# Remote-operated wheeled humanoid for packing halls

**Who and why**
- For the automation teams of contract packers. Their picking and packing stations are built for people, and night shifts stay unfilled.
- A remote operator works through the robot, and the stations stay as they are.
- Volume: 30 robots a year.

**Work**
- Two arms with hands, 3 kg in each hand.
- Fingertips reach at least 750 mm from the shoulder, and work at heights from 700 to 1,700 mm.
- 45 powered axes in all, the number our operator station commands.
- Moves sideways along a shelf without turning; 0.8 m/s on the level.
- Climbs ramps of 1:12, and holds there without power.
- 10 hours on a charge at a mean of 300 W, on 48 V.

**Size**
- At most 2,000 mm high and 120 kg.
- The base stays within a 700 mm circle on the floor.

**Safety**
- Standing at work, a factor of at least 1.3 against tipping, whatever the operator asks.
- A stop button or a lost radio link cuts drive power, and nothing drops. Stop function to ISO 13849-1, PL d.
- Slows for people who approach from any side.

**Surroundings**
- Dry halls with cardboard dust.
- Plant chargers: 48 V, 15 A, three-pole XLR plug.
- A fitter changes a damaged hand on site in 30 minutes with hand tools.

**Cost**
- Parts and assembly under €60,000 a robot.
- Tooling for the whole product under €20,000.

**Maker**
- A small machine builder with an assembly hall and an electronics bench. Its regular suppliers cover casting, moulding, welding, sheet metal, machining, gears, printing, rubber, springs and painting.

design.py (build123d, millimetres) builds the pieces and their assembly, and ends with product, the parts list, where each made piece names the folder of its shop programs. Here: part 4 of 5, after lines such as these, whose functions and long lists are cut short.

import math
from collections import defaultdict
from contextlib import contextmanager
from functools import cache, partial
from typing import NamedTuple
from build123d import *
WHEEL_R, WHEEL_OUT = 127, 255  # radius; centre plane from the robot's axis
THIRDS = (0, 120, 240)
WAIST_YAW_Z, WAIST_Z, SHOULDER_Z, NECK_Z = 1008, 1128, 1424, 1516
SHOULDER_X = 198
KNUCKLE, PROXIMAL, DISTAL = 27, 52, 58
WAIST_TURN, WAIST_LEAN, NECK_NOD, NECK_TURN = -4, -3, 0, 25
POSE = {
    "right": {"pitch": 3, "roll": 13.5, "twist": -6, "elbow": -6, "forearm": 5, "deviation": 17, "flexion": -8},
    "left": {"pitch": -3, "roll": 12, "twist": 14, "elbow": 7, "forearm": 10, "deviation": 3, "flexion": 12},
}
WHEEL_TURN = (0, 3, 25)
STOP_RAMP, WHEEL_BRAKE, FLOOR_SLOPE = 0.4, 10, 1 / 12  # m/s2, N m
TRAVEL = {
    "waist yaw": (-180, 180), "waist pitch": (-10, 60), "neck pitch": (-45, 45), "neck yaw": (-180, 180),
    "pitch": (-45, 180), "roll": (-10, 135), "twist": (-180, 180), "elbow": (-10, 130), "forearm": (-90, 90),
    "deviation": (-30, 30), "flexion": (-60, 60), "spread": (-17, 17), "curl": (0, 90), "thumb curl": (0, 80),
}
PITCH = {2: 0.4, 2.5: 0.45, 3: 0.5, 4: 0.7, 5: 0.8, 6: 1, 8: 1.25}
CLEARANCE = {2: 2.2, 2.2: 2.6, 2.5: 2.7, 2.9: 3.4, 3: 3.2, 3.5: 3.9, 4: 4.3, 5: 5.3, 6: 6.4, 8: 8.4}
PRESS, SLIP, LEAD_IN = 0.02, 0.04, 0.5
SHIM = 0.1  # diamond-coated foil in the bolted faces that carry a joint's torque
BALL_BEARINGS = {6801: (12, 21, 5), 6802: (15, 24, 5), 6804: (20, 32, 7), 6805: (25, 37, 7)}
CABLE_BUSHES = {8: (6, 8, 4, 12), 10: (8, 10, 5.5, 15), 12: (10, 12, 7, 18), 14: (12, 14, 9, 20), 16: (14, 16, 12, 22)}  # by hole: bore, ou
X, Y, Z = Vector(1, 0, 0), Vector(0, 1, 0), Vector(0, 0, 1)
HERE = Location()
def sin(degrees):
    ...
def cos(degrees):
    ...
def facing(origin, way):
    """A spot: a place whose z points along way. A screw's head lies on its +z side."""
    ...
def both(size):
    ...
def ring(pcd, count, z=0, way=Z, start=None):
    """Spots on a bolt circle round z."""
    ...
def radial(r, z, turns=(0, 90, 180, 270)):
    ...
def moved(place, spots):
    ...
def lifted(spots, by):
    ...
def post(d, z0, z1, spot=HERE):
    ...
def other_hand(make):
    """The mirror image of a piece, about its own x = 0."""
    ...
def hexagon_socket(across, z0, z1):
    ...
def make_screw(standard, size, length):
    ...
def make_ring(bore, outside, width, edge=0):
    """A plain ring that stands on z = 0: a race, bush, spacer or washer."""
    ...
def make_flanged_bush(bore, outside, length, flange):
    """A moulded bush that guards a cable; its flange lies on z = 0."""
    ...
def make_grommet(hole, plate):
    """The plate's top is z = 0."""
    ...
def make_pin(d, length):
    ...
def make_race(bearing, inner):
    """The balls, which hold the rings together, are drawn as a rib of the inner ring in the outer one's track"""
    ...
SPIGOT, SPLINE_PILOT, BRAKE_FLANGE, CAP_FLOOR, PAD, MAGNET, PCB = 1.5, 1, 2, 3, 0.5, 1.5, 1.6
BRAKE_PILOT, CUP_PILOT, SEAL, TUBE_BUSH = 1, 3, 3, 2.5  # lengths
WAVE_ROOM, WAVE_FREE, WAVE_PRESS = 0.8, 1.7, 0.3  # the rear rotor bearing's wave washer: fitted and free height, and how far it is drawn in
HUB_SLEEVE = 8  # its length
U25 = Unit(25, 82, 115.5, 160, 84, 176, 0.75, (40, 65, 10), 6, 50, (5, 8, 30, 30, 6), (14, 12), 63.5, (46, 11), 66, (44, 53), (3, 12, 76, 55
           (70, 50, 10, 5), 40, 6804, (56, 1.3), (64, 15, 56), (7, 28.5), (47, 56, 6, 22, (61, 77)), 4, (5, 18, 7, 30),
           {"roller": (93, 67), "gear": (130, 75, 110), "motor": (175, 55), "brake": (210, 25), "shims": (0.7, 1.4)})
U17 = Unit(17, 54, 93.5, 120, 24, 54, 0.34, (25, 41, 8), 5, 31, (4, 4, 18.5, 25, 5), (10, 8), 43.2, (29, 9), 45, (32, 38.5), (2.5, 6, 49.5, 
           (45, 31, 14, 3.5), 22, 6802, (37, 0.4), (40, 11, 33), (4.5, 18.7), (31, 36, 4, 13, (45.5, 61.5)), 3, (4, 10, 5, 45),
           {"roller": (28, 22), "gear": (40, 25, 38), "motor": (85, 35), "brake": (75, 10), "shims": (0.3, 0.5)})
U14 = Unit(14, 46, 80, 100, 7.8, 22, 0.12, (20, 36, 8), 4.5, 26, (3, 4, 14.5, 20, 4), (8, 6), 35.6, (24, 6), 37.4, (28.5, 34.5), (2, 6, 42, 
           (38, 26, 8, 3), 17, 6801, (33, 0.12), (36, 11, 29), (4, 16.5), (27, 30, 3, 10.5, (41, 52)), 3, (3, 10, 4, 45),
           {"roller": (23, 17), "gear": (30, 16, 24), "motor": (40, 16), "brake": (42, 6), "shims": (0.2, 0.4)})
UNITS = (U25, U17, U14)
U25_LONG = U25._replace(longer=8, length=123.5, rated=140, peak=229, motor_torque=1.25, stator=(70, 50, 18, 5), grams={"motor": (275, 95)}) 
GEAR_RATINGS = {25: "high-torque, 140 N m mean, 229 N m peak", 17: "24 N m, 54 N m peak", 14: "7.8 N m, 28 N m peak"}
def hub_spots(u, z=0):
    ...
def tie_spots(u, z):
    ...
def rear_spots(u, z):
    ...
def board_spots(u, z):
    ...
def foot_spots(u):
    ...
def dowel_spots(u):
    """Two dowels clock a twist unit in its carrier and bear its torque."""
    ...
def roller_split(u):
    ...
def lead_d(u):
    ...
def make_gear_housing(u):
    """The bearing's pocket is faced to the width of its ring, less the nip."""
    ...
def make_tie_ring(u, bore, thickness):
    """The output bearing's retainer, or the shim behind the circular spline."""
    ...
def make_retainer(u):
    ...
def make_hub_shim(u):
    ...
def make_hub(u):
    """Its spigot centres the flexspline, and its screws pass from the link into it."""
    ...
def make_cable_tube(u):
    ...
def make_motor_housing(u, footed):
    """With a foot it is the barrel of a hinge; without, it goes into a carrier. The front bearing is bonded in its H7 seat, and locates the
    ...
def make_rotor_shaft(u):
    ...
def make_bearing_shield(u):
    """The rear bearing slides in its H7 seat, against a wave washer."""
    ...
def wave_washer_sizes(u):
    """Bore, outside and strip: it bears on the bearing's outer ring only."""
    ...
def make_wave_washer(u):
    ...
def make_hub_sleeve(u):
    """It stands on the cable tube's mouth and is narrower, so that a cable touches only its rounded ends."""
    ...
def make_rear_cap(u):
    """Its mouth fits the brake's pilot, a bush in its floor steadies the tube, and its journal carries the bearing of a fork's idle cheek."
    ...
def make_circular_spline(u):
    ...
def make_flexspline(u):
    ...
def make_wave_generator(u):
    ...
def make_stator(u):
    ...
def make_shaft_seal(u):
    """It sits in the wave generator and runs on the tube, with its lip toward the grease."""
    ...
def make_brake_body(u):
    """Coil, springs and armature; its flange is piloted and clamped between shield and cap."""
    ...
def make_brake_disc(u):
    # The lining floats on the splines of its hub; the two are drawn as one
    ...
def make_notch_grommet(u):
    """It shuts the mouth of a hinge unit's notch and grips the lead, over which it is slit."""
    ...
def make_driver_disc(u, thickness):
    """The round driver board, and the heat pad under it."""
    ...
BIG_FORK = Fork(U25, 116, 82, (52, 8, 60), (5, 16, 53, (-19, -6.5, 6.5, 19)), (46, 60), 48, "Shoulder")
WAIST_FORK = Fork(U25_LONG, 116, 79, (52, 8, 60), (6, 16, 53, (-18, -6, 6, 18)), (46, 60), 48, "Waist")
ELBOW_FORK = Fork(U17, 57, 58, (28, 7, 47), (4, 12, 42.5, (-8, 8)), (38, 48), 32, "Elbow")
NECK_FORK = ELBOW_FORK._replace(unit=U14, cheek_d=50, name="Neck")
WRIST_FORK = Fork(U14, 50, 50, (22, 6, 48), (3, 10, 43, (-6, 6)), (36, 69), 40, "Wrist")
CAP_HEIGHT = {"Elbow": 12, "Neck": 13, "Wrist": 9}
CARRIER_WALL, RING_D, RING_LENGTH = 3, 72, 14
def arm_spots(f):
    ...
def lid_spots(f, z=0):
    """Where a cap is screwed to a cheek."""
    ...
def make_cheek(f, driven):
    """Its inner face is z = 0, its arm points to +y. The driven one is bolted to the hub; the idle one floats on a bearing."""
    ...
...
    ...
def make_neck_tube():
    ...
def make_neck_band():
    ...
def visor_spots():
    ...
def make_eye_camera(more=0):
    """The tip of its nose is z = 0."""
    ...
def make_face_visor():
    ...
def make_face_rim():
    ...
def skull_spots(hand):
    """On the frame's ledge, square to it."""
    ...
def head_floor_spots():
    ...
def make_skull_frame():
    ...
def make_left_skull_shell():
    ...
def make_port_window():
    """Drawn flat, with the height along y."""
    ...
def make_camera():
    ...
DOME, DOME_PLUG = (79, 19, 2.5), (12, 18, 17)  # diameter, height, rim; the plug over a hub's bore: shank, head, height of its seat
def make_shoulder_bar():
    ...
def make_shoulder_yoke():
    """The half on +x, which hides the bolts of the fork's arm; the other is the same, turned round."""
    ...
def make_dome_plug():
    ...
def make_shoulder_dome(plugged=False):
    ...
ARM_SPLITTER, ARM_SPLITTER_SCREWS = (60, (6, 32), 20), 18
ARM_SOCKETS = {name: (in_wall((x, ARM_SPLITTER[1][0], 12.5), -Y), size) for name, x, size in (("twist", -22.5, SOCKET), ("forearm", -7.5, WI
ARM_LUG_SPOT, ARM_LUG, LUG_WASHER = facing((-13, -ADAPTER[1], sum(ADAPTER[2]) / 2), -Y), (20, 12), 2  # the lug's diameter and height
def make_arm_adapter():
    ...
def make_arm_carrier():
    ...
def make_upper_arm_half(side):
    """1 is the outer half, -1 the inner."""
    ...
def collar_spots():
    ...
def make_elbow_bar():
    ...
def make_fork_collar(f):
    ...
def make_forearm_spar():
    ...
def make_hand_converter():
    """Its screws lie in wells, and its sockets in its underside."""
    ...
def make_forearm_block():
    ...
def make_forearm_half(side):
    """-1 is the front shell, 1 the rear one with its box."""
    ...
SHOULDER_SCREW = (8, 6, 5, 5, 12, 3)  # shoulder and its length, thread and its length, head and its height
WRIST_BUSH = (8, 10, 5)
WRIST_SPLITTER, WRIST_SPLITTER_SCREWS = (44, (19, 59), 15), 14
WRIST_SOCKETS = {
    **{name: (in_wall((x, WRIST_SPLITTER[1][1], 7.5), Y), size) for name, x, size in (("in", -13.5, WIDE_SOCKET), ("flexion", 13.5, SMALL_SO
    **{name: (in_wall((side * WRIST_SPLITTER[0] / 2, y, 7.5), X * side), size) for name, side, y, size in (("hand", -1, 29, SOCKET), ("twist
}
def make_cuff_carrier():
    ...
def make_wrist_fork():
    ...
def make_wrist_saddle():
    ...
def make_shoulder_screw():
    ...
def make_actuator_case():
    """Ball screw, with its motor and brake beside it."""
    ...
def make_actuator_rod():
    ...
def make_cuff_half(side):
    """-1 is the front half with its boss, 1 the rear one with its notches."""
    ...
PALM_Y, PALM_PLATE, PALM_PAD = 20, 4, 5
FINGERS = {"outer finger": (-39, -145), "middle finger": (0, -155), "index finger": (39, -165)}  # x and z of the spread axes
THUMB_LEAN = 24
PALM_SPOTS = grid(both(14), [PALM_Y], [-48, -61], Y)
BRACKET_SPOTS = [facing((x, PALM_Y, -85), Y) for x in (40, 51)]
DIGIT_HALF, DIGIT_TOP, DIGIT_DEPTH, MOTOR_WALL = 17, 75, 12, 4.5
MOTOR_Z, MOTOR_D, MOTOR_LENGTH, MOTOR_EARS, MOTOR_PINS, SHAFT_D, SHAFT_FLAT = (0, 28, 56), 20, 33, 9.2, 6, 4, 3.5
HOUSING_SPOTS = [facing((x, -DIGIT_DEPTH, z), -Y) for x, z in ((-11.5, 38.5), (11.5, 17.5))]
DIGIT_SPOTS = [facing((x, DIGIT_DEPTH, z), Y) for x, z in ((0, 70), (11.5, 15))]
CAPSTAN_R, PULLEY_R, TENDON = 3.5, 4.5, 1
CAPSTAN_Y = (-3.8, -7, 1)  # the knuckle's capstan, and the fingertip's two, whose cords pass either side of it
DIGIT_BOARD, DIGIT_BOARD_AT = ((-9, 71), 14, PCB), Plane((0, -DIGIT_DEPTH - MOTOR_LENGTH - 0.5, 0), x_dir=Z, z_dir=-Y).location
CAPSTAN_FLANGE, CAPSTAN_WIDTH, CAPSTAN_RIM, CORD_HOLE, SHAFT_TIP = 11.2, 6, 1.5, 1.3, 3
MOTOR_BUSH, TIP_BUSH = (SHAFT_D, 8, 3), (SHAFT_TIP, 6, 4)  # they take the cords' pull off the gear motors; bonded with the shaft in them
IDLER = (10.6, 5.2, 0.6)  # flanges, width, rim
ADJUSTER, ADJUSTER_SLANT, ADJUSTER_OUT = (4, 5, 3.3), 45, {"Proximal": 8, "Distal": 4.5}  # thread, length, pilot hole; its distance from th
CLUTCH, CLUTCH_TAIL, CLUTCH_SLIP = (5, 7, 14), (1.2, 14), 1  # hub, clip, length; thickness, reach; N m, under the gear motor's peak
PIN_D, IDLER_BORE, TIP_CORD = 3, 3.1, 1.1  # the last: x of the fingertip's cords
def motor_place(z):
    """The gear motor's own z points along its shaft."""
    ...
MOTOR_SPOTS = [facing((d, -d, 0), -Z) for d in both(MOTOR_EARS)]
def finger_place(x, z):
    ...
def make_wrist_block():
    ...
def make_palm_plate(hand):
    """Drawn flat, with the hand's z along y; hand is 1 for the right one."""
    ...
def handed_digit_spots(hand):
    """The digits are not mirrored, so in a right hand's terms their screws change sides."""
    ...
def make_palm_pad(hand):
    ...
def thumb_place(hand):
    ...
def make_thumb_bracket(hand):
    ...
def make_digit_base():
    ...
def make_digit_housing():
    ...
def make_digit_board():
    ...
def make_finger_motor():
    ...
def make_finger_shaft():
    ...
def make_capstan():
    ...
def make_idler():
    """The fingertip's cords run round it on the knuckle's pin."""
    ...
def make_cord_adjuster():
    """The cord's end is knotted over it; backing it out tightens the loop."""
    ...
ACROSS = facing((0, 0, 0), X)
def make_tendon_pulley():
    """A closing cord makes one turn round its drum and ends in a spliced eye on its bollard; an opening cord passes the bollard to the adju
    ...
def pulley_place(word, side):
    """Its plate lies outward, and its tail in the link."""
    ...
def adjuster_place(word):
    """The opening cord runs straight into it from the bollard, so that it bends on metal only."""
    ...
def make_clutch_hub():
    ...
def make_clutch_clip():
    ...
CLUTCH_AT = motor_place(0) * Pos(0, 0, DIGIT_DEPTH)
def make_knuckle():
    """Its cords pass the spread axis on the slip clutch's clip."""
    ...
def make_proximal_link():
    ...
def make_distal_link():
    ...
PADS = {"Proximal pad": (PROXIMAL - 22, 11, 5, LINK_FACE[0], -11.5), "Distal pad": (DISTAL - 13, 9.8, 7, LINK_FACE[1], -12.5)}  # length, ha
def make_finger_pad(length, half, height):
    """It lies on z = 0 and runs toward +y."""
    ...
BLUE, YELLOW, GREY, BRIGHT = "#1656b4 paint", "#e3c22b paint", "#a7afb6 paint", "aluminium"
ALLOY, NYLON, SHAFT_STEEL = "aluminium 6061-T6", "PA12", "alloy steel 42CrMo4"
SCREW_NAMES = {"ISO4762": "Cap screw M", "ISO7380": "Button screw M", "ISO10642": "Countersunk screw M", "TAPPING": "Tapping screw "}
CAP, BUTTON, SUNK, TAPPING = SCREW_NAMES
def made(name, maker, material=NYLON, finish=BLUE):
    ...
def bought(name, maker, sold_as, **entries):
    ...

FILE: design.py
def tapped(spots, size, depth):
    return [{"male": False, "d": size, "pitch": PITCH[size], "from": tuple(s.position), "to": tuple((s * Pos(0, 0, -depth)).position)} for s in spots]


for number in BALL_BEARINGS:
    bought(f"Bearing {number} inner ring", partial(make_race, number, True), f"BEARING {number}")
    bought(f"Bearing {number} outer ring", partial(make_race, number, False), f"BEARING {number}")

for hole, sizes in CABLE_BUSHES.items():
    bought(f"Cable bush {hole}", partial(make_flanged_bush, *sizes), "flanged plain bush {} x {} x {}, flange {}, plastic".format(*sizes), material="PA6", finish="dark grey plastic", grams=round(hole ** 2 / 200, 1))


def friction_shim(name, maker, use, grams):
    bought(name, maker, f"diamond-coated friction shim {SHIM} for {use}", material="stainless steel", finish="nickel", grams=grams)


for u in (*UNITS, U25_LONG):
    made(f"Cable tube {u.name}", partial(make_cable_tube, u), "stainless steel 304", "stainless steel")
    made(f"Footed motor housing {u.name}", partial(make_motor_housing, u, True), ALLOY, BRIGHT)
    made(f"Rotor shaft {u.name}", partial(make_rotor_shaft, u), SHAFT_STEEL, "steel")
    name = f"frameless torque motor {u.stator[0]} x {u.stator[2]}, 48 V, {u.motor_torque} N m, with thermistor"
    bought(f"Stator {u.name}", partial(make_stator, u), name, material="steel and copper", finish="copper", grams=u.grams["motor"][0])
    bought(f"Rotor {u.name}", partial(make_ring, u.rotor_bore, u.stator[1] - 1.2, u.stator[2]), name, material="steel and magnets", finish="nickel", grams=u.grams["motor"][1])
for u in UNITS:
    n, (d, outside, width), ball = u.size, u.cross_roller, BALL_BEARINGS[u.bearing][0]
    made(f"Gear housing {n}", partial(make_gear_housing, u), ALLOY, BRIGHT)
    made(f"Retainer {n}", partial(make_retainer, u), SHAFT_STEEL, "steel")
    made(f"Hub {n}", partial(make_hub, u), SHAFT_STEEL, "steel")
    made(f"Motor housing {n}", partial(make_motor_housing, u, False), ALLOY, BRIGHT)
    made(f"Bearing shield {n}", partial(make_bearing_shield, u), ALLOY, BRIGHT)
    made(f"Rear cap {n}", partial(make_rear_cap, u), ALLOY, BRIGHT)
    name = f"sealed crossed roller bearing {d} x {outside} x {width}"
    bought(f"Output bearing {n} outer ring", partial(make_ring, roller_split(u) + 0.05, outside, width), name, material="bearing steel", finish="ground steel", grams=u.grams["roller"][0])
    bought(f"Output bearing {n} inner ring", partial(make_ring, d, roller_split(u), width), name, material="bearing steel", finish="ground steel", grams=u.grams["roller"][1])
    name = f"strain wave reducer, hollow cup component set {n} with slim ring, {u.ratio} to 1, {GEAR_RATINGS[n]}"
    bought(f"Circular spline {n}", partial(make_circular_spline, u), name, material="cast iron", finish="bright steel", grams=u.grams["gear"][0])
    bought(f"Flexspline {n}", partial(make_flexspline, u), name, material="alloy steel", finish="bright steel", grams=u.grams["gear"][1], threads=tapped(hub_spots(u, u.roller_z + width), u.hub_screws[0], u.boss[1]))
    bought(f"Wave generator {n}", partial(make_wave_generator, u), name, material="bearing steel", finish="bright steel", grams=u.grams["gear"][2])
    friction_shim(f"Hub shim {n}", partial(make_hub_shim, u), f"the cup of gear {n}", u.grams["shims"][0])
    friction_shim(f"Spline shim {n}", partial(make_tie_ring, u, u.cup_room + 0.2, SHIM), f"the ring of gear {n}", u.grams["shims"][1])
    bought(f"Motor encoder ring {n}", partial(make_ring, ball - 1, ball + 11, MAGNET), f"reflective code disc {ball + 11} x {ball - 1} x {MAGNET} for an optical encoder", material="aluminium", finish=BRIGHT, grams=round((ball + 5) * 0.075, 1))
    bought(f"Joint encoder ring {n}", partial(make_ring, u.tube[0] + SLIP, ball + 2, MAGNET), f"two-pole encoder ring magnet {ball + 2} x {u.tube[0]} x {MAGNET}, N42SH", material="sintered NdFeB", finish="nickel", grams=round((ball - 5) / 6, 1))
    bought(f"Notch grommet {n}", partial(make_notch_grommet, u), f"rubber grommet for a {u.notch[0]} mm slot, cable {lead_d(u)}", material="rubber", finish="black rubber", grams=0.1)
    bought(f"Shaft seal {n}", partial(make_shaft_seal, u), f"rotary shaft seal {u.tube[0]} x {ball} x {SEAL}, NBR", material="rubber NBR", finish="black rubber", grams=round(ball / 35, 1))
    bought(f"Tube bush {n}", partial(make_ring, u.tube[0] + 0.05, u.tube[0] + 2 + PRESS, TUBE_BUSH), f"plain bush {u.tube[0]} x {u.tube[0] + 2} x {TUBE_BUSH}, plastic", material="acetal", finish="dark grey plastic", grams=round(u.tube[0] / 80, 1))
    bought(f"Hub sleeve {n}", partial(make_hub_sleeve, u), f"plain bush {u.tube[1] - 1} x {u.tube[1] + 1} x {HUB_SLEEVE} with rounded mouths, plastic", material="acetal", finish="dark grey plastic", grams=round(u.tube[1] / 28, 1))
    name = "wave washer {} x {} x {}, three waves, free height {}, about 20 N at {}".format(*wave_washer_sizes(u), WAVE_FREE, WAVE_ROOM)
    bought(f"Wave washer {n}", partial(make_wave_washer, u), name, material="spring steel", finish="blackened spring steel", grams=round(ball ** 2 / 720, 1), flexible=True)
    name = f"spring-applied brake {u.brake[1]} N m, 24 V, {u.brake[0]} across"
    bought(f"Brake {n}", partial(make_brake_body, u), name, material="steel", finish="zinc steel", grams=u.grams["brake"][0])
    bought(f"Brake disc {n}", partial(make_brake_disc, u), name, material="steel", finish="black", grams=u.grams["brake"][1])
    made(f"Driver board {u.board[0]}", partial(make_driver_disc, u, PCB), "FR4", "green")
    made(f"Heat pad {u.board[0]}", partial(make_driver_disc, u, PAD), "silicone", "grey silicone")
for f in (WAIST_FORK, BIG_FORK, ELBOW_FORK, NECK_FORK, WRIST_FORK):
    for kind in ("driven", "idle"):
        made(f"{f.name} {kind} cheek", partial(make_cheek, f, kind == "driven"), ALLOY, BLUE if f in (ELBOW_FORK, NECK_FORK) else BRIGHT)
    if f.name in CAP_HEIGHT:
        made(f"{f.name} cap", partial(make_cheek_cap, f))
    if f is not NECK_FORK:  # the neck takes the elbow's
        friction_shim(f"{f.name} cheek shim", partial(make_arm_shim, f), f"{len(f.screws[3])} screws M{f.screws[0]}", len(f.screws[3]) / 10)

made("Deck", make_deck, ALLOY, BRIGHT)
made("Belly plate", make_belly_plate, "mild steel S235", "black paint")
made("Corner post", make_corner_post, ALLOY, BRIGHT)
made("Wheel panel", make_wheel_panel, "steel DC01", YELLOW)
made("End panel", make_end_panel, "steel DC01", YELLOW)
made("Socket panel", partial(make_end_panel, True), "steel DC01", YELLOW)
made("Wheel block", make_wheel_block, ALLOY, BRIGHT)
made("Bearing spacer", make_bearing_spacer, ALLOY, BRIGHT)
made("Axle", make_axle, "steel C45", "blackened steel")
made("Hub cap", make_hub_cap, finish=GREY)
made("Column", make_column, ALLOY, BRIGHT)
made("Column foot", make_column_foot, ALLOY, BRIGHT)
made("Column head", make_column_head, ALLOY, BRIGHT)
made("Shelf", make_shelf, ALLOY, BRIGHT)
made("Power board", make_power_board, "FR4", "green")
SKIRT_HALVES = {f"{side} skirt {word}": (word, hand) for word in SKIRT_LIE for side, hand in (("Left", 1), ("Right", -1))}
for name, half in SKIRT_HALVES.items():
    made(name, partial(make_lower_skirt, *half))
made("Skirt breast", partial(make_upper_skirt, "breast"))
made("Skirt top", partial(make_upper_skirt, "top"))
made("Waist ring", make_waist_ring, ALLOY, BRIGHT)
made("Waist pedestal", make_waist_pedestal, ALLOY, BRIGHT)
made("Waist cover", make_waist_cover)
made("Waist collar", make_waist_collar, finish=YELLOW)
made("Waist block", make_waist_block, ALLOY, BRIGHT)
made("Chest plate", make_chest_plate, ALLOY, BRIGHT)
made("Shoulder bridge", make_shoulder_bridge, ALLOY, BRIGHT)
made("Neck block", make_neck_block, ALLOY, BRIGHT)
made("Neck plate", make_neck_plate, ALLOY, BRIGHT)
made("Neck bib", make_neck_bib)
made("Left chest shell", make_left_chest_shell)
made("Right chest shell", partial(other_hand, make_left_chest_shell))
made("Front chest strip", partial(make_chest_strip, -1))
made("Rear chest strip", partial(make_chest_strip, 1))
made("Shoulder cowl", make_shoulder_cowl)
made("Neck carrier", make_neck_carrier, ALLOY, BRIGHT)
made("Neck tube", make_neck_tube)
made("Neck band", make_neck_band, finish=YELLOW)
made("Skull frame", make_skull_frame, finish=YELLOW)
made("Left skull shell", make_left_skull_shell)
made("Right skull shell", partial(other_hand, make_left_skull_shell))
made("Face rim", make_face_rim)
made("Face visor", make_face_visor)
made("Port window", make_port_window, "acrylic", "#101418 plastic")
made("Shoulder bar", make_shoulder_bar, ALLOY, BLUE)
made("Shoulder yoke", make_shoulder_yoke)
made("Shoulder dome", make_shoulder_dome)
made("Plugged shoulder dome", partial(make_shoulder_dome, plugged=True))
made("Arm adapter", make_arm_adapter, ALLOY, BRIGHT)
made("Arm carrier", make_arm_carrier, ALLOY, BRIGHT)
made("Outer arm shell", partial(make_upper_arm_half, 1))
made("Inner arm shell", partial(make_upper_arm_half, -1))
made("Elbow bar", make_elbow_bar, ALLOY, BLUE)
made("Elbow collar", partial(make_fork_collar, ELBOW_FORK))
made("Neck collar", partial(make_fork_collar, NECK_FORK))
made("Forearm spar", make_forearm_spar, "aluminium 7075-T6", BRIGHT)
made("Forearm block", make_forearm_block, ALLOY, BRIGHT)
made("Front forearm shell", partial(make_forearm_half, -1))
made("Rear forearm shell", partial(make_forearm_half, 1))
made("Cuff carrier", make_cuff_carrier, ALLOY, BRIGHT)
made("Front cuff", partial(make_cuff_half, -1))
made("Rear cuff", partial(make_cuff_half, 1))
made("Wrist fork", make_wrist_fork, "aluminium 7075-T6", BRIGHT)
made("Wrist saddle", make_wrist_saddle, "aluminium 7075-T6", BRIGHT)
made("Wrist block", make_wrist_block, ALLOY, BLUE)
for word, hand in (("Right", 1), ("Left", -1)):
    made(f"{word} palm plate", partial(make_palm_plate, hand), ALLOY, BLUE)
    made(f"{word} palm pad", partial(make_palm_pad, hand), finish=YELLOW)
    made(f"{word} thumb bracket", partial(make_thumb_bracket, hand))
made("Digit base", make_digit_base)
made("Digit housing", make_digit_housing, finish=GREY)
made("Digit board", make_digit_board, "FR4", "green")
made("Capstan", make_capstan, "brass C360", "brass")
made("Idler", make_idler, "brass C360", "brass")
made("Tendon pulley", make_tendon_pulley, "brass C360", "brass")
made("Knuckle", make_knuckle)
made("Proximal link", make_proximal_link)
made("Distal link", make_distal_link)
for name, (length, half, height, *_) in PADS.items():
    made(name, partial(make_finger_pad, length, half, height), "rubber NBR", "#e3c22b rubber")

name = "omni wheel 254 x 72, single row, 100 kg, bore 20 with keyway"
bought("Wheel frame", make_wheel_frame, name, material="aluminium", finish="black paint", grams=1500, threads=tapped(HUB_CAP_SPOTS, 4, HUB_CAP_THREAD))
bought("Large roller", partial(make_roller, BIG_ROLLER), name, material="rubber", finish="#3b3e42 rubber", grams=330)
bought("Small roller", partial(make_roller, SMALL_ROLLER), name, material="rubber", finish="#3b3e42 rubber", grams=170)
name = f"brushless planetary gear motor 60 mm, 48 V 200 W, 40 to 1, 23 N m, 60 N m peak, with encoder, CAN driver and a spring-applied brake of {WHEEL_BRAKE} N m at the output"
bought("Wheel motor", make_gearmotor_case, name, material="steel", finish="black paint", grams=2170, threads=tapped(ring(GEARMOTOR_PCD, 4, BLOCK_SPAN[0]), 5, 11))
bought("Wheel motor output", make_gearmotor_output, name, material="steel", finish="steel", grams=80)
bought("Motor key", partial(make_key, INNER_KEY), "parallel key DIN6885 A 5 x 5 x 20, steel C45", material="steel C45", finish="steel", grams=3.7)
bought("Wheel key", partial(make_key, OUTER_KEY), "parallel key DIN6885 A 6 x 6 x 32, steel C45", material="steel C45", finish="steel", grams=8.6)
bought("Circlip", make_circlip, "shaft circlip DIN 471 25 x 1.2, groove 23.9 x 1.3", material="spring steel", finish="blackened spring steel", grams=1.8)
bought("Axle washer", partial(make_ring, 8.4, 30, 3), "large washer 8.4 x 30 x 3", material="steel", finish="zinc steel", grams=15)
bought("Battery pack", make_battery_pack, "lithium-ion battery pack 48 V 28 Ah 40 A, 13 x 8 cells of 3.5 Ah, with fuse, protection board and thermistor", material="steel case", finish="black paint", grams=9300, threads=tapped(PACK_TOP_SPOTS, 5, 10))
for name, sold_as, grams, fins in (("Computer", "embedded computer 12 V 60 W with fan, CAN, camera input and wireless link", 1500, 11), ("Computer converter", "DC-DC converter 48 V to 12 V 120 W", 320, 7),
                                   ("Stop receiver", "two-channel radio emergency stop receiver 48 V 2 W", 250, 0), ("Contactor", "DC contactor 48 V 100 A with precharge and mirror contact, coil 48 V 2 W", 190, 0),
                                   ("Inclinometer", "two-channel inclinometer, two axes, with gyroscope, 12 V 1 W", 50, 0)):
    bought(name, partial(make_cased_unit, SHELF_UNITS[name][1], fins), sold_as, material="aluminium", finish="dark grey paint", grams=grams)
bought("Safety controller", make_safety_controller, "two-channel safety controller 48 V 5 W with CAN, four bridge inputs, a 12 V sensor supply and two monitored outputs", material="aluminium", finish="dark grey paint", grams=220)
bought("Load sensor", make_load_sensor, "strain gauge bridge 350 ohm, 5 V, compensated for aluminium, under a potted cover", material="epoxy", finish="black plastic", grams=2)
bought("Scanner", make_scanner, "360 degree laser scanner 12 V 3 W, 12 m", material="PC", finish="black plastic", grams=110, threads=tapped(SCANNER_SPOTS, 4, 7))
bought("Bus splitter", partial(make_cased_unit, SPLITTER, sockets=BUS_SOCKETS.values()), "splitter box for 48 V, CAN and camera, 10 keyed sockets, 7 fuses", material="PA6", finish="black plastic", grams=110)
bought("Branch splitter", partial(make_splitter, ARM_SPLITTER, ARM_SPLITTER_SCREWS, ARM_SOCKETS), "splitter box for 48 V and CAN, 4 keyed sockets, 3 fuses", material="PA6", finish="black plastic", grams=35)
bought("Wrist splitter", partial(make_splitter, WRIST_SPLITTER, WRIST_SPLITTER_SCREWS, WRIST_SOCKETS), "splitter box for 48 V, 12 V and CAN, 5 keyed sockets, 3 fuses", material="PA6", finish="black plastic", grams=25)
bought("Hand converter", make_hand_converter, "DC-DC converter 48 V to 12 V 75 W that passes 48 V and CAN on, 3 keyed sockets, 3 fuses", material="aluminium", finish="black paint", grams=120)

for word, hole, plate in (("Deck", DECK_HOLE, DECK), ("Shelf", SHELF_HOLE, SHELF)):
    bought(f"{word} grommet", partial(make_grommet, hole, plate), f"rubber grommet for a {hole} mm hole, {hole} x {hole - 4}, {plate} mm panel", material="rubber", finish="black rubber", grams=2.5, flexible=True)
bought("Board spacer", partial(make_ring, 3.2, 6, STANDOFF), "nylon spacer sleeve 3.2 x 6 x 8", material="PA6", finish="white plastic", grams=0.2)
bought("Fan", make_fan, "axial fan 60 x 60 x 25, 12 V 2 W, 38 m3/h", material="PBT-GF30", finish="black plastic", grams=60, threads=tapped([facing((d, d, 0), -Z) for d in both(FAN_HOLES)], 4, 10))
bought("Fan filter", make_fan_filter, "dust filter for a 60 mm fan, 60 x 60 x 2, stainless steel mesh", material="stainless steel", finish="stainless steel", grams=20)
bought("Charging socket", make_charging_socket, "three-pole XLR chassis socket, D size, 16 A", material="zinc", finish="nickel", grams=25)
name = "rotary main switch 60 V 16 A"
bought("Main switch", make_switch_body, name, material="PA6", finish="black plastic", grams=80, threads=tapped([Pos(x, y) for x, y in SWITCH_HOLES], 3, 8))
bought("Main switch knob", make_switch_knob, name, material="PA6", finish="black plastic", grams=8)
bought("Nut M3", lambda: hexagon_socket(5.5, 0, 2.4).cut(post(3, 0, 2.4)), "ISO4032 M3")
bought("Chin camera", partial(make_pin, *CHIN_CAMERA[:2]), "pinhole camera module 7 x 16, 5 V 1 W", material="aluminium", finish="black paint", grams=3)
bought("Eye camera", make_eye_camera, "pinhole camera module with a cone nose 7 x 20, 5 V 1 W", material="aluminium", finish="black paint", grams=3)
bought("Camera", make_camera, "wide-angle camera module with microphones and a hub that feeds three 5 V cameras, 12 V 7 W", material="aluminium", finish="black paint", grams=45)
bought("Dome plug", make_dome_plug, "blanking plug for a 12 mm hole, head 18", material="PA6", finish="light grey plastic", grams=0.8)
bought("Lug washer", partial(make_ring, CLEARANCE[5], ARM_LUG[0], LUG_WASHER), "large washer 5.3 x 20 x 2", material="aluminium", finish=BRIGHT, grams=1.6)
name = "servo linear actuator with ball screw, spring-applied brake and CAN driver, 48 V 30 W, 500 N, 700 N peak, stroke 22"
bought("Wrist actuator", make_actuator_case, name, material="aluminium", finish="black paint", grams=130)
bought("Wrist actuator rod", make_actuator_rod, name, material="stainless steel", finish="stainless steel", grams=20)
bought("Shoulder screw", make_shoulder_screw, "precision shoulder screw 8 x 6, short thread M5 x 5, 12.9", material="alloy steel 12.9", finish="steel", grams=5.5,
       threads=[{"male": True, "d": SHOULDER_SCREW[2], "pitch": PITCH[SHOULDER_SCREW[2]], "from": (0, 0, 0), "to": (0, 0, -SHOULDER_SCREW[3])}])
bought("Wrist bush", partial(make_ring, WRIST_BUSH[0] + PRESS, WRIST_BUSH[1] + 2 * PRESS, WRIST_BUSH[2], 0.3), "wrapped composite bush {} x {} x {}".format(*WRIST_BUSH), material="steel", finish="bronze", grams=1.1)
for word, (d, outside, width) in (("Motor", MOTOR_BUSH), ("Tip", TIP_BUSH)):
    bought(f"{word} bush", partial(make_ring, d + SLIP, outside, width), f"sintered bronze bush {d} x {outside} x {width}", material="sintered bronze", finish="bronze", grams=0.7)
bought("Cord adjuster", make_cord_adjuster, "hollow slotted set screw M4 x 5, thread-forming, bore 1.3", material="stainless steel", finish="stainless steel", grams=0.4,
       threads=[{"male": True, "d": ADJUSTER[0], "pitch": -PITCH[ADJUSTER[0]], "from": (0, 0, ADJUSTER[1]), "to": (0, 0, 0)}])
name = "planetary gear motor 20 mm with encoder magnet and back-drive lock, 12 V 4 W, 30 rpm, 0.6 N m, 1.2 N m peak"
bought("Finger motor", make_finger_motor, name, material="steel", finish="zinc steel", grams=44)
bought("Finger motor shaft", make_finger_shaft, name, material="steel", finish="steel", grams=3)
name = "friction slip clutch {1} x {2} for a 4 mm D-shaft, greased, slips at {3} N m".format(*CLUTCH, CLUTCH_SLIP)
bought("Clutch hub", make_clutch_hub, name, material="hardened steel", finish="bright steel", grams=0.9)
bought("Clutch clip", make_clutch_clip, name, material="spring steel", finish="blackened spring steel", grams=3.4)
for name, length, grams in (("Knuckle pin", 24, 1.3), ("Finger pin", 18, 1)):
    bought(name, partial(make_pin, PIN_D, length), f"hardened dowel pin {PIN_D} m6 x {length}, steel, ISO 8734", material="hardened steel", finish="ground steel", grams=grams)


# ---------------------------------------------------------------- putting it together
PLACES, BODIES, STEPS = defaultdict(list), defaultdict(list), [[]]
JOINS, JOINTS, COUPLES, LOOPS, DRIVES, TOOLS, CABLES, WHEELS = ([] for _ in range(8))


class Link(NamedTuple):
    """A body of the robot, and a frame on it."""

    body: str
    frame: Location

    def at(self, place):
        return Link(self.body, self.frame * place)

    def point(self, *xyz):
        return tuple((self.frame * Pos(*xyz)).position)

    def way(self, direction):
        return tuple(Vector(self.point(*direction)) - self.frame.position)

    def copy(self, piece, place=HERE):
        PLACES[piece].append(self.frame * place)
        BODIES[self.body].append(f"{piece}-{len(PLACES[piece])}")
        return BODIES[self.body][-1]

    def step(self, copies, way=None, travel=120):
        STEPS[-1].append({"put": copies, **({"from": self.way(way), "travel": travel} if way else {})})

    def dowels(self, size, length, spots, depth, holder):
        """Pins that are pressed depth into the holder, under the spots."""
        bought(piece := f"Dowel {size}x{length}", partial(make_pin, size, length), f"ISO2338 {size}x{length}")
        for spot in spots:
            join(self.at(spot).put(piece, Z, length + 20, Pos(0, 0, -depth)), holder, "press")

    def put(self, piece, way=None, travel=120, place=HERE):
        self.step([copy := self.copy(piece, place)], way, travel)
        return copy

    def screws(self, standard, size, length, spots, grip):
        """Screws whose heads bear grip above the spots; those that point one way go in at one step."""
        piece, batches = f"{SCREW_NAMES[standard]}{size}x{length}", defaultdict(list)
        bought(piece, partial(make_screw, standard, size, length), f"{standard} {'' if standard == TAPPING else 'M'}{size}x{length}")
        for spot in lifted(spots, grip):
            batches[tuple(round(v, 6) for v in spot.z_axis.direction)].append(self.copy(piece, spot))
        for way, copies in batches.items():
            self.step(copies, way, length + 70)

    @contextmanager
    def group(self, name, way=None, travel=200):
        STEPS.append([])
        yield
        inner = STEPS.pop()
        STEPS[-1].append({"group": name, "steps": inner})
        self.step(["@" + name], way, travel)

    def hinge(self, name, axis, place=HERE, angle=0, travel=None):
        """A new link that turns on this one about axis through place; it is drawn turned by angle."""
        pivot = self.at(place)
        JOINTS.append({"name": name, "type": "hinge", "on": self.body, "moves": name, "at": pivot.point(0, 0, 0), "axis": pivot.way(axis), **({"range": [end - angle for end in travel]} if travel else {})})
        return Link(name, pivot.frame * Location((0, 0, 0), tuple(axis), angle))


def join(a, b, how):
    JOINS.append([a, b, how])


def ball_bearing(number, housing, shaft, way):
    """Both links' frames stand at the bearing's underside. Gives the outer and the inner ring."""
    rings = [housing.copy(f"Bearing {number} outer ring"), shaft.copy(f"Bearing {number} inner ring")]
    housing.step(rings, way, 130)
    return rings


def line_hole(link, holder, hole, spot):
    """A bush in a hole that a cable slides or twists in."""
    join(link.at(spot).put(f"Cable bush {hole}", Z, 20), holder, "glue")


def build_unit(u, joint, case, out, footed, speed, threaded=True):
    """A joint unit; case and out are the two links, each with the unit's frame. threaded: a cable passes through it."""
    n, drive, hub_end = u.size, next(j for j in JOINTS if j["name"] == joint), u.roller_z + u.cross_roller[2]
    rotor, back = case.hinge(f"{joint} rotor", Z), Pos(0, 0, u.longer)
    housing = case.put(f"{'Footed motor' if footed else 'Motor'} housing {u.name}")
    stator = case.put(f"Stator {u.name}", Z)
    with case.group(f"{joint} rotor and shaft", Z):
        shaft = rotor.put(f"Rotor shaft {u.name}")
        magnets = rotor.put(f"Rotor {u.name}", Z, place=Pos(0, 0, u.stack_z))
        front, rear = (ball_bearing(u.bearing, case.at(Pos(0, 0, z)), rotor.at(Pos(0, 0, z)), way) for z, way in ((u.spline[1] + 2, -Z), (u.shield_z - 1, Z)))
    with case.group(f"{joint} shield", Z):
        shield = case.put(f"Bearing shield {n}", place=back)
        case.put(f"Wave washer {n}", -Z, 30, Pos(0, 0, u.shield_end - 1))
    case.step([case.copy(f"Brake {n}", back), disc := rotor.copy(f"Brake disc {n}", back)], Z)
    if footed:
        join(case.put(f"Notch grommet {n}", Z, place=back), shield, "glue")
    join(rotor.put(f"Motor encoder ring {n}", Z, place=Pos(0, 0, u.ring_z)), shaft, "glue")
    case.put(f"Spline shim {n}", -Z, place=Pos(0, 0, u.spline[1] - SHIM))
    with case.group(f"{joint} gear", -Z):
        case.step([case.copy(f"Circular spline {n}"), cup := out.copy(f"Flexspline {n}"), wave := rotor.copy(f"Wave generator {n}")])
        seal = rotor.put(f"Shaft seal {n}", Z, 40, Pos(0, 0, u.spline[0] + 0.3))
    out.put(f"Hub shim {n}", -Z, place=Pos(0, 0, hub_end - SHIM))
    with case.group(f"{joint} output", -Z):
        gear_housing = case.put(f"Gear housing {n}")
        case.step([outer := case.copy(f"Output bearing {n} outer ring", Pos(0, 0, u.roller_z)), inner := out.copy(f"Output bearing {n} inner ring", Pos(0, 0, u.roller_z))], -Z)
        case.put(f"Retainer {n}", -Z, place=Pos(0, 0, u.roller_z - u.retainer))
        hub = out.put(f"Hub {n}", -Z)
        tube = out.put(f"Cable tube {u.name}", Z)
    case.screws(CAP, u.tie[0], u.tie[3], tie_spots(u, u.roller_z), u.retainer)
    out.put(f"Hub shim {n}", -Z, place=Pos(0, 0, -SPIGOT))
    join(out.put(f"Joint encoder ring {n}", Z, place=Pos(0, 0, u.ring_z + MAGNET + 0.3)), tube, "glue")
    with case.group(f"{joint} cap", Z):
        cap = case.put(f"Rear cap {n}", place=back)
        if threaded:
            line_hole(case, cap, u.tube[1] + 2, Pos(0, 0, u.span + BALL_BEARINGS[u.bearing][2]))
        bush = case.put(f"Tube bush {n}", -Z, place=Pos(0, 0, u.length - CAP_FLOOR))
        case.put(f"Heat pad {u.board[0]}", -Z, place=Pos(0, 0, u.board_z))
        case.put(f"Driver board {u.board[0]}", -Z, place=Pos(0, 0, u.board_z) * Rot(180, 0, 0))
        case.screws(CAP, 2, 5, board_spots(u, u.board_z), PCB)
    case.screws(CAP, u.tie[0], u.tie[4], rear_spots(u, u.rear_seat), 0)
    JOINS.extend([[front[0], housing, "glue"], [front[1], shaft, "press"], [rear[1], shaft, "press"], [stator, housing, "glue"], [magnets, shaft, "glue"],
                  [disc, shaft, "glue"], [wave, shaft, "glue"], [seal, wave, "press"], [outer, gear_housing, "press"], [inner, hub, "press"], [tube, hub, "glue"], [bush, cap, "press"]])
    sense = round(Vector(drive["axis"]).dot(Vector(case.way(Z)))) * (1 if drive["moves"] == out.body else -1)
    COUPLES.append({"follows": rotor.body, "drive": joint, "ratio": -u.ratio * sense, "between": [wave, cup], "unit": True})
    DRIVES.append({"joint": joint, "by": [stator, magnets], "rated": u.rated, "peak": u.peak, "speed": speed, "brake": True})
    wire_unit(u, case)
    return housing, cap


def build_twist_unit(u, joint, case, out, speed):
    """It slides into its carrier, cap first; a tapered setting pin lines the holes up, and it is reamed and dowelled there."""
    with case.group(f"{joint} unit", -Z):
        housing, _ = build_unit(u, joint, case, out, False, speed)
    case.dowels(*u.dowel[:2], dowel_spots(u), u.dowel[2], housing)


def bolt_hub(u, out, link=None):
    """link: the copy on the hub, where a cable passes through it."""
    size, _, _, length, grip = u.hub_screws
    out.screws(CAP, size, length, hub_spots(u), grip)
    if link:
        join(out.put(f"Hub sleeve {u.size}", -Z, 30), link, "glue")


def build_barrel(f, joint, barrel, fork, speed, lid=None):
    """A footed unit with both cheeks. barrel has the unit's frame, fork the fork's."""
    u, word = f.unit, f.name
    out = fork.at(in_hinge(u, -Z))
    _, cap = build_unit(u, joint, barrel, out, True, speed, threaded=False)
    join(ball_bearing(u.bearing, out.at(Pos(0, 0, u.span)), barrel.at(Pos(0, 0, u.span)), Z)[1], cap, "press")
    for side, kind in ((-1, "driven"), (1, "idle")):
        with fork.group(f"{joint} {kind} side", X * side):
            cheek = fork.at(cheek_place(f, side))
            arm = cheek.put(f"{word} {kind} cheek")
            join(cheek.put("Elbow cheek shim" if f is NECK_FORK else f"{word} cheek shim", -Z, 30), arm, "glue")  # tacked at its edge
    bolt_hub(u, out)
    for side in (-1, 1) if lid else ():
        seat_of_lid = fork.at(lid_place(f, side))
        if f is BIG_FORK and side < 0:
            dome = seat_of_lid.put("Plugged shoulder dome", Z)
            join(seat_of_lid.put("Dome plug", Z, 20, Pos(0, 0, DOME_PLUG[2])), dome, "glue")
        else:
            seat_of_lid.put(lid, Z)
        seat_of_lid.screws(BUTTON, 2.5, 6, lid_spots(f), 1.5)


def bolt_arms(f, fork):
    fork.screws(BUTTON, *f.screws[:2], arm_spots(f), f.grip)


def fit_splitter(link, piece, spots, place):
    link.at(place).put(piece, Z)
    link.screws(CAP, 4, 8, moved(place, spots), EAR)


def pin_in_carrier(u, case, turns):
    case.screws(BUTTON, 3, 8, radial(u.barrel / 2, u.side_z, turns), CARRIER_WALL)


def build_collar(f, fork):
    bolt_hub(U17, fork.at(Pos(0, 0, ELBOW_FORK.bar[1])), fork.put("Elbow bar", -Z))
    fork.put(f"{f.name} collar", -Z)
    fork.screws(BUTTON, 3, 16, collar_spots(), 11)


def build_base(base):
    base.put("Deck")
    base.step([base.copy("Deck grommet", spot) for spot in DECK_LEAD_SPOTS], Z, 20)
    base.step([base.copy("Corner post", place) for place in POST_PLACES], -Z)
    base.screws(SUNK, 5, 16, [Pos(*p, POST_Z[1]) for p in POST_AXES], DECK)
    wheels = []
    for word, place, turn in zip(("rear", "right", "left"), WHEEL_AXES, WHEEL_TURN):
        drive, wheel = base.at(place), base.hinge(f"{word} wheel", Z, place, turn)
        with base.group(f"{word} wheel drive", -Z):
            housing = drive.put("Wheel block")
            inner_at, outer_at = Pos(0, 0, AXLE_SEAT[1]), Pos(0, 0, AXLE_SEAT[2] - BALL_BEARINGS[6805][2])
            rings = [ball_bearing(6805, drive.at(outer_at), wheel.at(outer_at), -Z)]
            drive.put("Bearing spacer", -Z, place=inner_at * Pos(0, 0, BALL_BEARINGS[6805][2]))
            rings.append(ball_bearing(6805, drive.at(inner_at), wheel.at(inner_at), -Z))
            axle = wheel.put("Axle", Z)
            join(wheel.put("Circlip", -Z, place=Pos(0, 0, AXLE_SEAT[1] - CIRCLIP[1])), axle, "snap")
            wheel.put("Motor key", X, place=key_place(INNER_KEY, AXLE_STUB[0]))
            drive.step(motor := [drive.copy("Wheel motor"), wheel.copy("Wheel motor output")], -Z)
            drive.screws(CAP, 5, 40, ring(GEARMOTOR_PCD, 4, BLOCK_SPAN[0]), 32)
        drive.screws(SUNK, 6, 20, BLOCK_SPOTS, DECK)
        JOINS.extend([pair for outer, inner in rings for pair in ([outer, housing, "press"], [inner, axle, "press"])])
        DRIVES.append({"joint": wheel.body, "by": motor, "rated": 23, "peak": 60, "speed": 450, "brake": True})
        wheels.append(wheel)
    foot = base.put("Column foot", Z)
    base.screws(CAP, 6, 18, ring(COLUMN_PCD, 6, BAND_Z[1]), GAUGE_Z[0] - BAND_Z[1])
    for turn in LOAD_SENSOR_TURNS:
        join(base.at(Rot(0, 0, -turn) * Pos(0, 0, sum(GAUGE_Z) / 2)).put("Load sensor", Y, 15), foot, "glue")
    join(column := base.put("Column", Z), foot, "glue")
    base.screws(BUTTON, 6, 16, column_spots(COLUMN_SCREW_Z[0]), 0)
    for a in THIRDS:
        base.put("Battery pack", Z, 750, Rot(0, 0, a))
        base.screws(CAP, 6, 12, moved(Rot(0, 0, a), PACK_SPOTS), 4)
    with base.group("electrics", Z, 560):
        base.put("Shelf")
        base.step([base.copy("Shelf grommet", spot) for spot in SHELF_LEAD_SPOTS], Z, 20)
        for name, (place, size) in SHELF_UNITS.items():
            base.put(name.removeprefix("Second ").capitalize(), Z, place=place)
            base.screws(CAP, 4, 8, moved(place, ear_spots(size)), EAR)
        board = base.at(POWER_BOARD_AT)
        board.step([board.copy("Board spacer", spot) for spot in POWER_BOARD_SPOTS], Z)
        board.put("Power board", Z, place=Pos(0, 0, STANDOFF))
        board.screws(CAP, 3, 14, POWER_BOARD_SPOTS, STANDOFF + PCB)
    base.screws(BUTTON, 5, 12, thrice(PACK_TOP_SPOTS), SHELF)
    waist = base.hinge("waist yaw", Z, angle=WAIST_TURN, travel=TRAVEL["waist yaw"])
    line_hole(base, column, COLUMN_PORT[0], *radial(COLUMN_D / 2, COLUMN_PORT[1], [90]))
    join(base.put("Column head", Z), column, "glue")
    base.screws(BUTTON, 6, 16, column_spots(COLUMN_SCREW_Z[1]), 0)
    build_twist_unit(U25, "waist yaw", base.at(YAW_UNIT_AT), waist.at(YAW_UNIT_AT), 60)
    base.screws(BUTTON, 4, 16, column_spots(WAIST_YAW_Z - U25.side_z), 0)
    for k, a in enumerate(THIRDS):
        sector = base.at(Rot(0, 0, a))
        with sector.group(f"skirt sector {k + 1}", Y, 300):
            panels = [sector.put(name, way, place=skirt_lie(*half).inverse()) for (name, half), way in zip(SKIRT_HALVES.items(), (None, -X, Z, Z))]
            panels += [sector.put(name, Z) for name in ("Skirt breast", "Skirt top")]
        JOINS.extend([panels[a], panels[b], "glue"] for a, b in ((0, 1), (0, 2), (1, 3), (2, 3), (2, 4), (3, 4), (4, 5)))
        sector.screws(TAPPING, 3.5, 16, SKIRT_SPOTS, DECK)
    base.screws(TAPPING, 2.9, 13, thrice([seam_spot(z, 1) for z in SCALLOP_Z]), SEAM_GRIP)
    for a in THIRDS:
        side, end = base.at(Rot(0, 0, a) * Plane((0, BAND_LONG - PANEL, 0), x_dir=-X, z_dir=Y).location), base.at(Rot(0, 0, a) * Plane((0, PANEL - BAND_SHORT, 0), x_dir=X, z_dir=-Y).location)
        side.put("Wheel panel", Z)
        side.screws(BUTTON, 4, 8, panel_spots(LONG_HALF, POST_SCREWS[0]), PANEL)
        if a < 240:
            end.put("End panel", Z)
        else:
            with end.group("sockets", Z):
                end.put("Socket panel")
                end.put("Charging socket", Z, place=Pos(*SOCKET_AT, PANEL))
                end.screws(BUTTON, 3, 8, SOCKET_SPOTS, PANEL + 2.5)
                end.step([end.copy("Nut M3", spot) for spot in lifted(SOCKET_SPOTS, -2.4)], -Z)
                switch = end.put("Main switch", -Z, place=Pos(*SWITCH_AT))
                knob = end.hinge("main switch", Z, Pos(*SWITCH_AT), travel=(0, 90))
                JOINTS[-1]["holds_by"] = [switch, knob.put("Main switch knob", Z)]
                end.screws(BUTTON, 3, 8, SWITCH_SPOTS, PANEL)
        end.screws(BUTTON, 4, 8, panel_spots(SHORT_HALF, POST_SCREWS[1]), PANEL)
    with base.group("belly", -Z, 60):
        base.put("Belly plate")
        for place in SCANNERS_AT:
            base.put("Scanner", Z, place=place)
            base.screws(BUTTON, 4, 8, moved(place, SCANNER_SPOTS), BELLY)
        base.put("Fan", Z, place=Pos(*FAN_AT, POST_Z[0]))
        base.put("Fan filter", -Z, place=Pos(*FAN_AT, BAND_Z[0]))
        base.screws(BUTTON, 4, 12, FAN_SPOTS, BELLY + FAN_FILTER[1])
    base.screws(BUTTON, 5, 12, [facing((*p, POST_Z[0]), -Z) for p in POST_AXES], BELLY)
    for wheel in wheels:
        wheel.put("Wheel key", X, 14, key_place(OUTER_KEY, AXLE_END[0]))
        rim = wheel.at(Pos(0, 0, WHEEL_OUT))
        rollers = [rim.hinge(f"{wheel.body} {word.lower()} roller {k + 1}", Z, place).copy(f"{word} roller") for word, roller in (("Large", BIG_ROLLER), ("Small", SMALL_ROLLER)) for k, place in enumerate(roller_places(roller))]
        rim.step([rim.copy("Wheel frame"), *rollers], Z)
        rim.put("Axle washer", Z, place=Pos(0, 0, WHEEL_HUB[1]))
        rim.screws(CAP, 8, 16, [Pos(0, 0, WHEEL_HUB[1])], 3)
        rim.put("Hub cap", Z)
        rim.screws(BUTTON, 4, 8, HUB_CAP_SPOTS, 3)
        WHEELS.append([wheel.body, *rollers])
    return waist


def build_trunk(waist):
    """Waist, chest and the units in it. Gives the chest, the neck's fork and both shoulders."""
    with waist.group("waist foot", Z):
        waist_ring = waist.put("Waist ring")
        waist.put("Waist pedestal", Z)
        waist.screws(CAP, 5, 16, PEDESTAL_SPOTS, RING_RIM)
    bolt_hub(U25, waist.at(YAW_UNIT_AT), waist_ring)
    chest = waist.hinge("waist pitch", X, Pos(0, 0, WAIST_Z), WAIST_LEAN, TRAVEL["waist pitch"]).at(Pos(0, 0, -WAIST_Z))
    fork = waist.at(WAIST_FORK_AT)
    with waist.group("waist hinge", Z):
        build_barrel(WAIST_FORK, "waist pitch", chest.at(WAIST_UNIT_AT), fork, 60)
    bolt_arms(WAIST_FORK, fork)
    for a in (0, 180):
        half = waist.at(Rot(0, 0, a))
        half.put("Waist cover", X)
        half.screws(BUTTON, 2.5, 10, moved(WAIST_FORK_AT * lid_place(WAIST_FORK, 1), lid_spots(WAIST_FORK)), 5)
        half.screws(BUTTON, 3, 10, WAIST_COVER_SPOTS, 4)
    chest.put("Waist collar", Z)
    waist_block = chest.put("Waist block", Z)
    for x, hole in WAIST_LEADS:
        line_hole(chest, waist_block, hole, Pos(x, 0, WAIST_BLOCK[2][1]))
    chest.screws(CAP, 6, 16, moved(WAIST_UNIT_AT, foot_spots(U25)), 8)
    chest.screws(TAPPING, 2.9, 13, COLLAR_SPOTS, 5)
    chest.dowels(*PLATE_DOWEL, plate_dowel_spots("waist"), PLATE_DOWEL[1] - PLATE, waist_block)

    def bolt_plate(which, side):
        if which == "neck":
            chest.at(Rot(0, 0, 90 + 90 * side)).put("Neck plate", -Y)
        chest.screws(BUTTON, PLATE_SCREWS[which][0], 16, plate_spots(which, side), PLATE + NECK_PLATE_GRIP * (which == "neck"))

    chest.put("Chest plate", -Y, place=Plane.XZ.offset(PLATE_Y).location)
    bolt_plate("waist", -1)
    shoulders = {}
    with chest.group("shoulder beam", Y):
        chest.dowels(*PLATE_DOWEL, plate_dowel_spots("bridge"), PLATE_DOWEL[1] - PLATE, chest.put("Shoulder bridge"))
        for (word, side), place in zip((("left", 1), ("right", -1)), PITCH_UNITS_AT):
            turned = chest.hinge(f"{word} shoulder pitch", -X, Pos(side * SHOULDER_X, 0, SHOULDER_Z), POSE[word]["pitch"], TRAVEL["pitch"])
            shoulders[word] = turned.at(Rot(0, 0, 90 - 90 * side))
            with chest.group(f"{word} shoulder pitch unit", Z):
                build_unit(U25, turned.body, chest.at(place), shoulders[word].at(SHOULDER_FORK_AT * Pos(0, 0, BIG_FORK.bar[1])), True, 110)
            chest.screws(CAP, 6, 16, moved(place, foot_spots(U25)), 8)
    bolt_plate("bridge", -1)
    neck = chest.hinge("neck pitch", X, Pos(0, 0, NECK_Z), NECK_NOD, TRAVEL["neck pitch"])
    with chest.group("neck hinge", Y):
        build_barrel(NECK_FORK, "neck pitch", chest.at(NECK_UNIT_AT), neck, 120, "Neck cap")
        line_hole(chest, chest.put("Neck block", -Z), NECK_LEAD[1], facing((0, NECK_LEAD[0], NECK_BLOCK[1][0]), -Z))
        chest.screws(CAP, 3, 20, moved(NECK_UNIT_AT, foot_spots(U14)), NECK_GRIP)
    bolt_plate("neck", -1)
    with chest.group("rear plate", Y):
        chest.put("Chest plate", place=Rot(0, 0, 180) * Plane.XZ.offset(PLATE_Y).location)
        fit_splitter(chest, "Bus splitter", ear_spots(SPLITTER), SPLITTER_AT)
    for which in PLATE_SCREWS:
        bolt_plate(which, 1)
    for side, a in ((-1, 0), (1, 180)):
        front = chest.at(Rot(0, 0, a))
        front.put("Neck bib", -Y)
        chest.screws(BUTTON, 3, 10, bib_spots(side), 4.5)
        chest.put("Front chest strip" if side < 0 else "Rear chest strip", Y * side)
        chest.screws(BUTTON, 3, 35, chest_strip_spots(side), STRIP_GRIP)
    for word, hand in (("Left", 1), ("Right", -1)):
        half = chest.at(Rot(0, 0, 90 - 90 * hand))
        half.put("Shoulder cowl", X)
        half.screws(BUTTON, 4, 8, cowl_spots(), 2)
        chest.put(f"{word} chest shell", X * hand, 140)
        chest.screws(TAPPING, 2.9, 13, strip_spots(-1, hand) + strip_spots(1, hand), 4)
        half.screws(BUTTON, 3, 10, shell_spots(), 5)
    return chest, neck, shoulders


SHOULDER_FORK_AT = Plane((0, 0, 0), x_dir=Y, z_dir=-X).location

def build_head(neck):
    head = neck.hinge("neck yaw", Z, angle=NECK_TURN, travel=TRAVEL["neck yaw"]).at(Pos(0, 0, -NECK_Z))
    unit = head.at(Pos(0, 0, NECK_FACE))
    with neck.group("head", Z):
        unit.put("Neck carrier")
        build_twist_unit(U17, "neck yaw", unit.at(NECK_UNIT_TURN), neck.at(Pos(0, 0, ELBOW_FORK.bar[1]) * NECK_UNIT_TURN), 120)
        pin_in_carrier(U17, unit, (0, 180))
        build_collar(NECK_FORK, neck)
        tube = head.put("Neck tube", Z)
        head.screws(BUTTON, 3, 12, neck_tube_spots(), 4)
        join(head.put("Neck band", Z), tube, "glue")
        frame = head.put("Skull frame", Z)
        head.put("Camera", -Y, place=CAMERA_AT)
        head.screws(TAPPING, 2.9, 9.5, moved(CAMERA_AT, ear_spots(CAMERA)), EAR)
        head.screws(BUTTON, 5, 12, head_floor_spots(), HEAD_FLOOR - NECK_FACE - NECK_CARRIER[0])
        join(head.put("Port window", Y, place=Plane.XZ.offset(-PORT_Y[2]).location), frame, "glue")
    bolt_arms(NECK_FORK, neck)
    head.put("Face rim", -Y)
    head.screws(TAPPING, 2.9, 13, FACE_SPOTS, 6)
    with head.group("face", -Y):
        visor = head.put("Face visor")
        join(head.at(CHIN_CAMERA_AT).put("Chin camera", -Z, 14, Pos(0, 0, -CHIN_CAMERA[1])), visor, "glue")
        for eye in EYES_AT:
            join(head.at(eye).put("Eye camera", -Z, 30), visor, "glue")
    head.screws(TAPPING, 2.2, 9.5, visor_spots(), 3)
    for word, hand in (("Left", 1), ("Right", -1)):
        head.put(f"{word} skull shell", Vector(hand, 0.5, 0.6).normalized())
        head.screws(TAPPING, 2.2, 6.5, skull_spots(hand), 1.4)
    return head


def build_digit(name, palm):
    """palm is the hand's link, with the digit's frame."""
    knuckle = palm.hinge(f"{name} spread", Y, travel=TRAVEL["spread"])
    proximal = knuckle.hinge(f"{name} knuckle", X, Pos(0, 0, -KNUCKLE), travel=TRAVEL["thumb curl" if name.endswith("thumb") else "curl"])
    distal = proximal.hinge(f"{name} middle joint", X, Pos(0, 0, -PROXIMAL), travel=TRAVEL["curl"])
    base = palm.put("Digit base")
    for piece, way, depth in (("Motor bush", -Y, MOTOR_WALL - MOTOR_BUSH[2]), ("Tip bush", Y, 2 * DIGIT_DEPTH - MOTOR_WALL)):
        palm.step(bushes := [palm.copy(piece, motor_place(z) * Pos(0, 0, depth)) for z in MOTOR_Z], way, 20)
        JOINS.extend([bush, base, "glue"] for bush in bushes)
    with knuckle.group(f"{name} knuckle and clutch", -Z, 120):
        fork = knuckle.put("Knuckle")
        knuckle.step(clutch := [knuckle.copy(f"Clutch {part}", CLUTCH_AT) for part in ("hub", "clip")], Y, 30)
    rotors = [knuckle, *(Link(palm.hinge(f"{name} capstan {k}", Y, Pos(0, 0, MOTOR_Z[k])).body, palm.frame) for k in (1, 2))]
    drums, between_bridges = [], sum(MOTOR_Z[1:]) / 2
    turned = Pos(0, 0, CAPSTAN_WIDTH) * Rot(0, 180, 0)
    for k, y, lie in zip((1, 2, 2), CAPSTAN_Y, (HERE, HERE, turned)):  # the knots of the last two face each other
        drums.append(rotors[k].copy("Capstan", motor_place(MOTOR_Z[k]) * Pos(0, 0, DIGIT_DEPTH + y) * lie))
        STEPS[-1].append({"put": drums[-1:], "path": [palm.way(Z * (between_bridges - MOTOR_Z[k])), palm.way(Y * 30)]})
    motors = [[palm.copy("Finger motor", motor_place(z)), rotor.copy("Finger motor shaft", motor_place(z))] for z, rotor in zip(MOTOR_Z, rotors)]
    for motor in motors:
        palm.step(motor, -Y)
    palm.screws(TAPPING, 2.2, 6.5, [motor_place(z) * spot for z in MOTOR_Z for spot in MOTOR_SPOTS], 2)
    board = palm.put("Digit board", -Y, place=DIGIT_BOARD_AT)
    palm.put("Digit housing", -Y)
    palm.screws(TAPPING, 2.2, 6.5, HOUSING_SPOTS, 2)
    links = [fork]
    for link, holder, word, pin, length in ((proximal, knuckle, "Proximal", "Knuckle pin", 24), (distal, proximal, "Distal", "Finger pin", 18)):
        with link.group(f"{name} {word.lower()} link", -Z, 60):
            links.append(link.put(f"{word} link"))
            link.at(adjuster_place(word)).put("Cord adjuster", Z, 20)
            for side in (-1, 1):
                join(link.at(pulley_place(word, side)).put("Tendon pulley", -Y, 35), links[-1], "glue")
            if link is proximal:
                knuckle.hinge(f"{name} idler", X, Pos(0, 0, -KNUCKLE)).put("Idler", Z, 30, ACROSS * Pos(0, 0, -IDLER[1] / 2))
        join(Link(holder.body, link.frame).put(pin, X, 40, ACROSS * Pos(0, 0, -length / 2)), links[-2], "glue")
        *_, y, z = PADS[f"{word} pad"]
        join(link.put(f"{word} pad", Y, 40, Plane((0, y, z), x_dir=X, z_dir=Y).location), links[-1], "glue")
    JOINS.extend([[clutch[1], fork, "glue"]] + [[piece, motors[k][1], "glue"] for piece, k in zip([clutch[0], *drums], (0, 1, 2, 2))] + [[board, motor[0], "solder"] for motor in motors])
    ratio = (PULLEY_R + TENDON / 2) / (CAPSTAN_R + TENDON / 2)
    DRIVES.append({"joint": knuckle.body, "by": motors[0], "rated": 0.6, "peak": CLUTCH_SLIP, "speed": 180, "brake": True})
    for k, link, sense in ((1, proximal, 1), (2, distal, -1)):
        COUPLES.append({"follows": rotors[k].body, "drive": link.body, "ratio": sense * ratio, "cable": True})
        DRIVES.append({"joint": link.body, "by": motors[k], "rated": 0.7, "peak": 1.4, "speed": 145, "brake": True, **({"with": proximal.body} if link is distal else {})})
    wire_digit(palm, knuckle, proximal, distal, rotors)


def build_hand(word, wrist):
    hand, name = (1 if word == "right" else -1), word.capitalize()
    flip = lambda spots: [facing((hand * s.position.X, PALM_Y, s.position.Z), Y) for s in spots]
    digits = {**{finger: wrist.at(finger_place(hand * x, z)) for finger, (x, z) in FINGERS.items()}, "thumb": wrist.at(thumb_place(hand))}
    with wrist.group(f"{word} hand", Y):
        plate = wrist.put(f"{name} palm plate", place=Plane.XZ.offset(-PALM_Y - PALM_PLATE).location)
        wrist.put(f"{name} palm pad", Y)
        for finger in FINGERS:
            with wrist.group(f"{word} {finger}", -Y):
                build_digit(f"{word} {finger}", digits[finger])
        with wrist.group(f"{word} thumb on its bracket", Z):
            build_digit(f"{word} thumb", digits["thumb"])
            wrist.put(f"{name} thumb bracket", Vector(-hand * sin(THUMB_LEAN), 0, -cos(THUMB_LEAN)))
            digits["thumb"].screws(TAPPING, 2.9, 16, DIGIT_SPOTS, 6.5)
        wrist.screws(TAPPING, 2.9, 16, flip(handed_digit_spots(hand) + BRACKET_SPOTS), PALM_PLATE + 2.5)
    wrist.screws(BUTTON, 4, 10, PALM_SPOTS, PALM_PLATE)
    TOOLS.append({"on": plate, "at": wrist.point(0, 60, -125), "payload_kg": 3})
    return digits
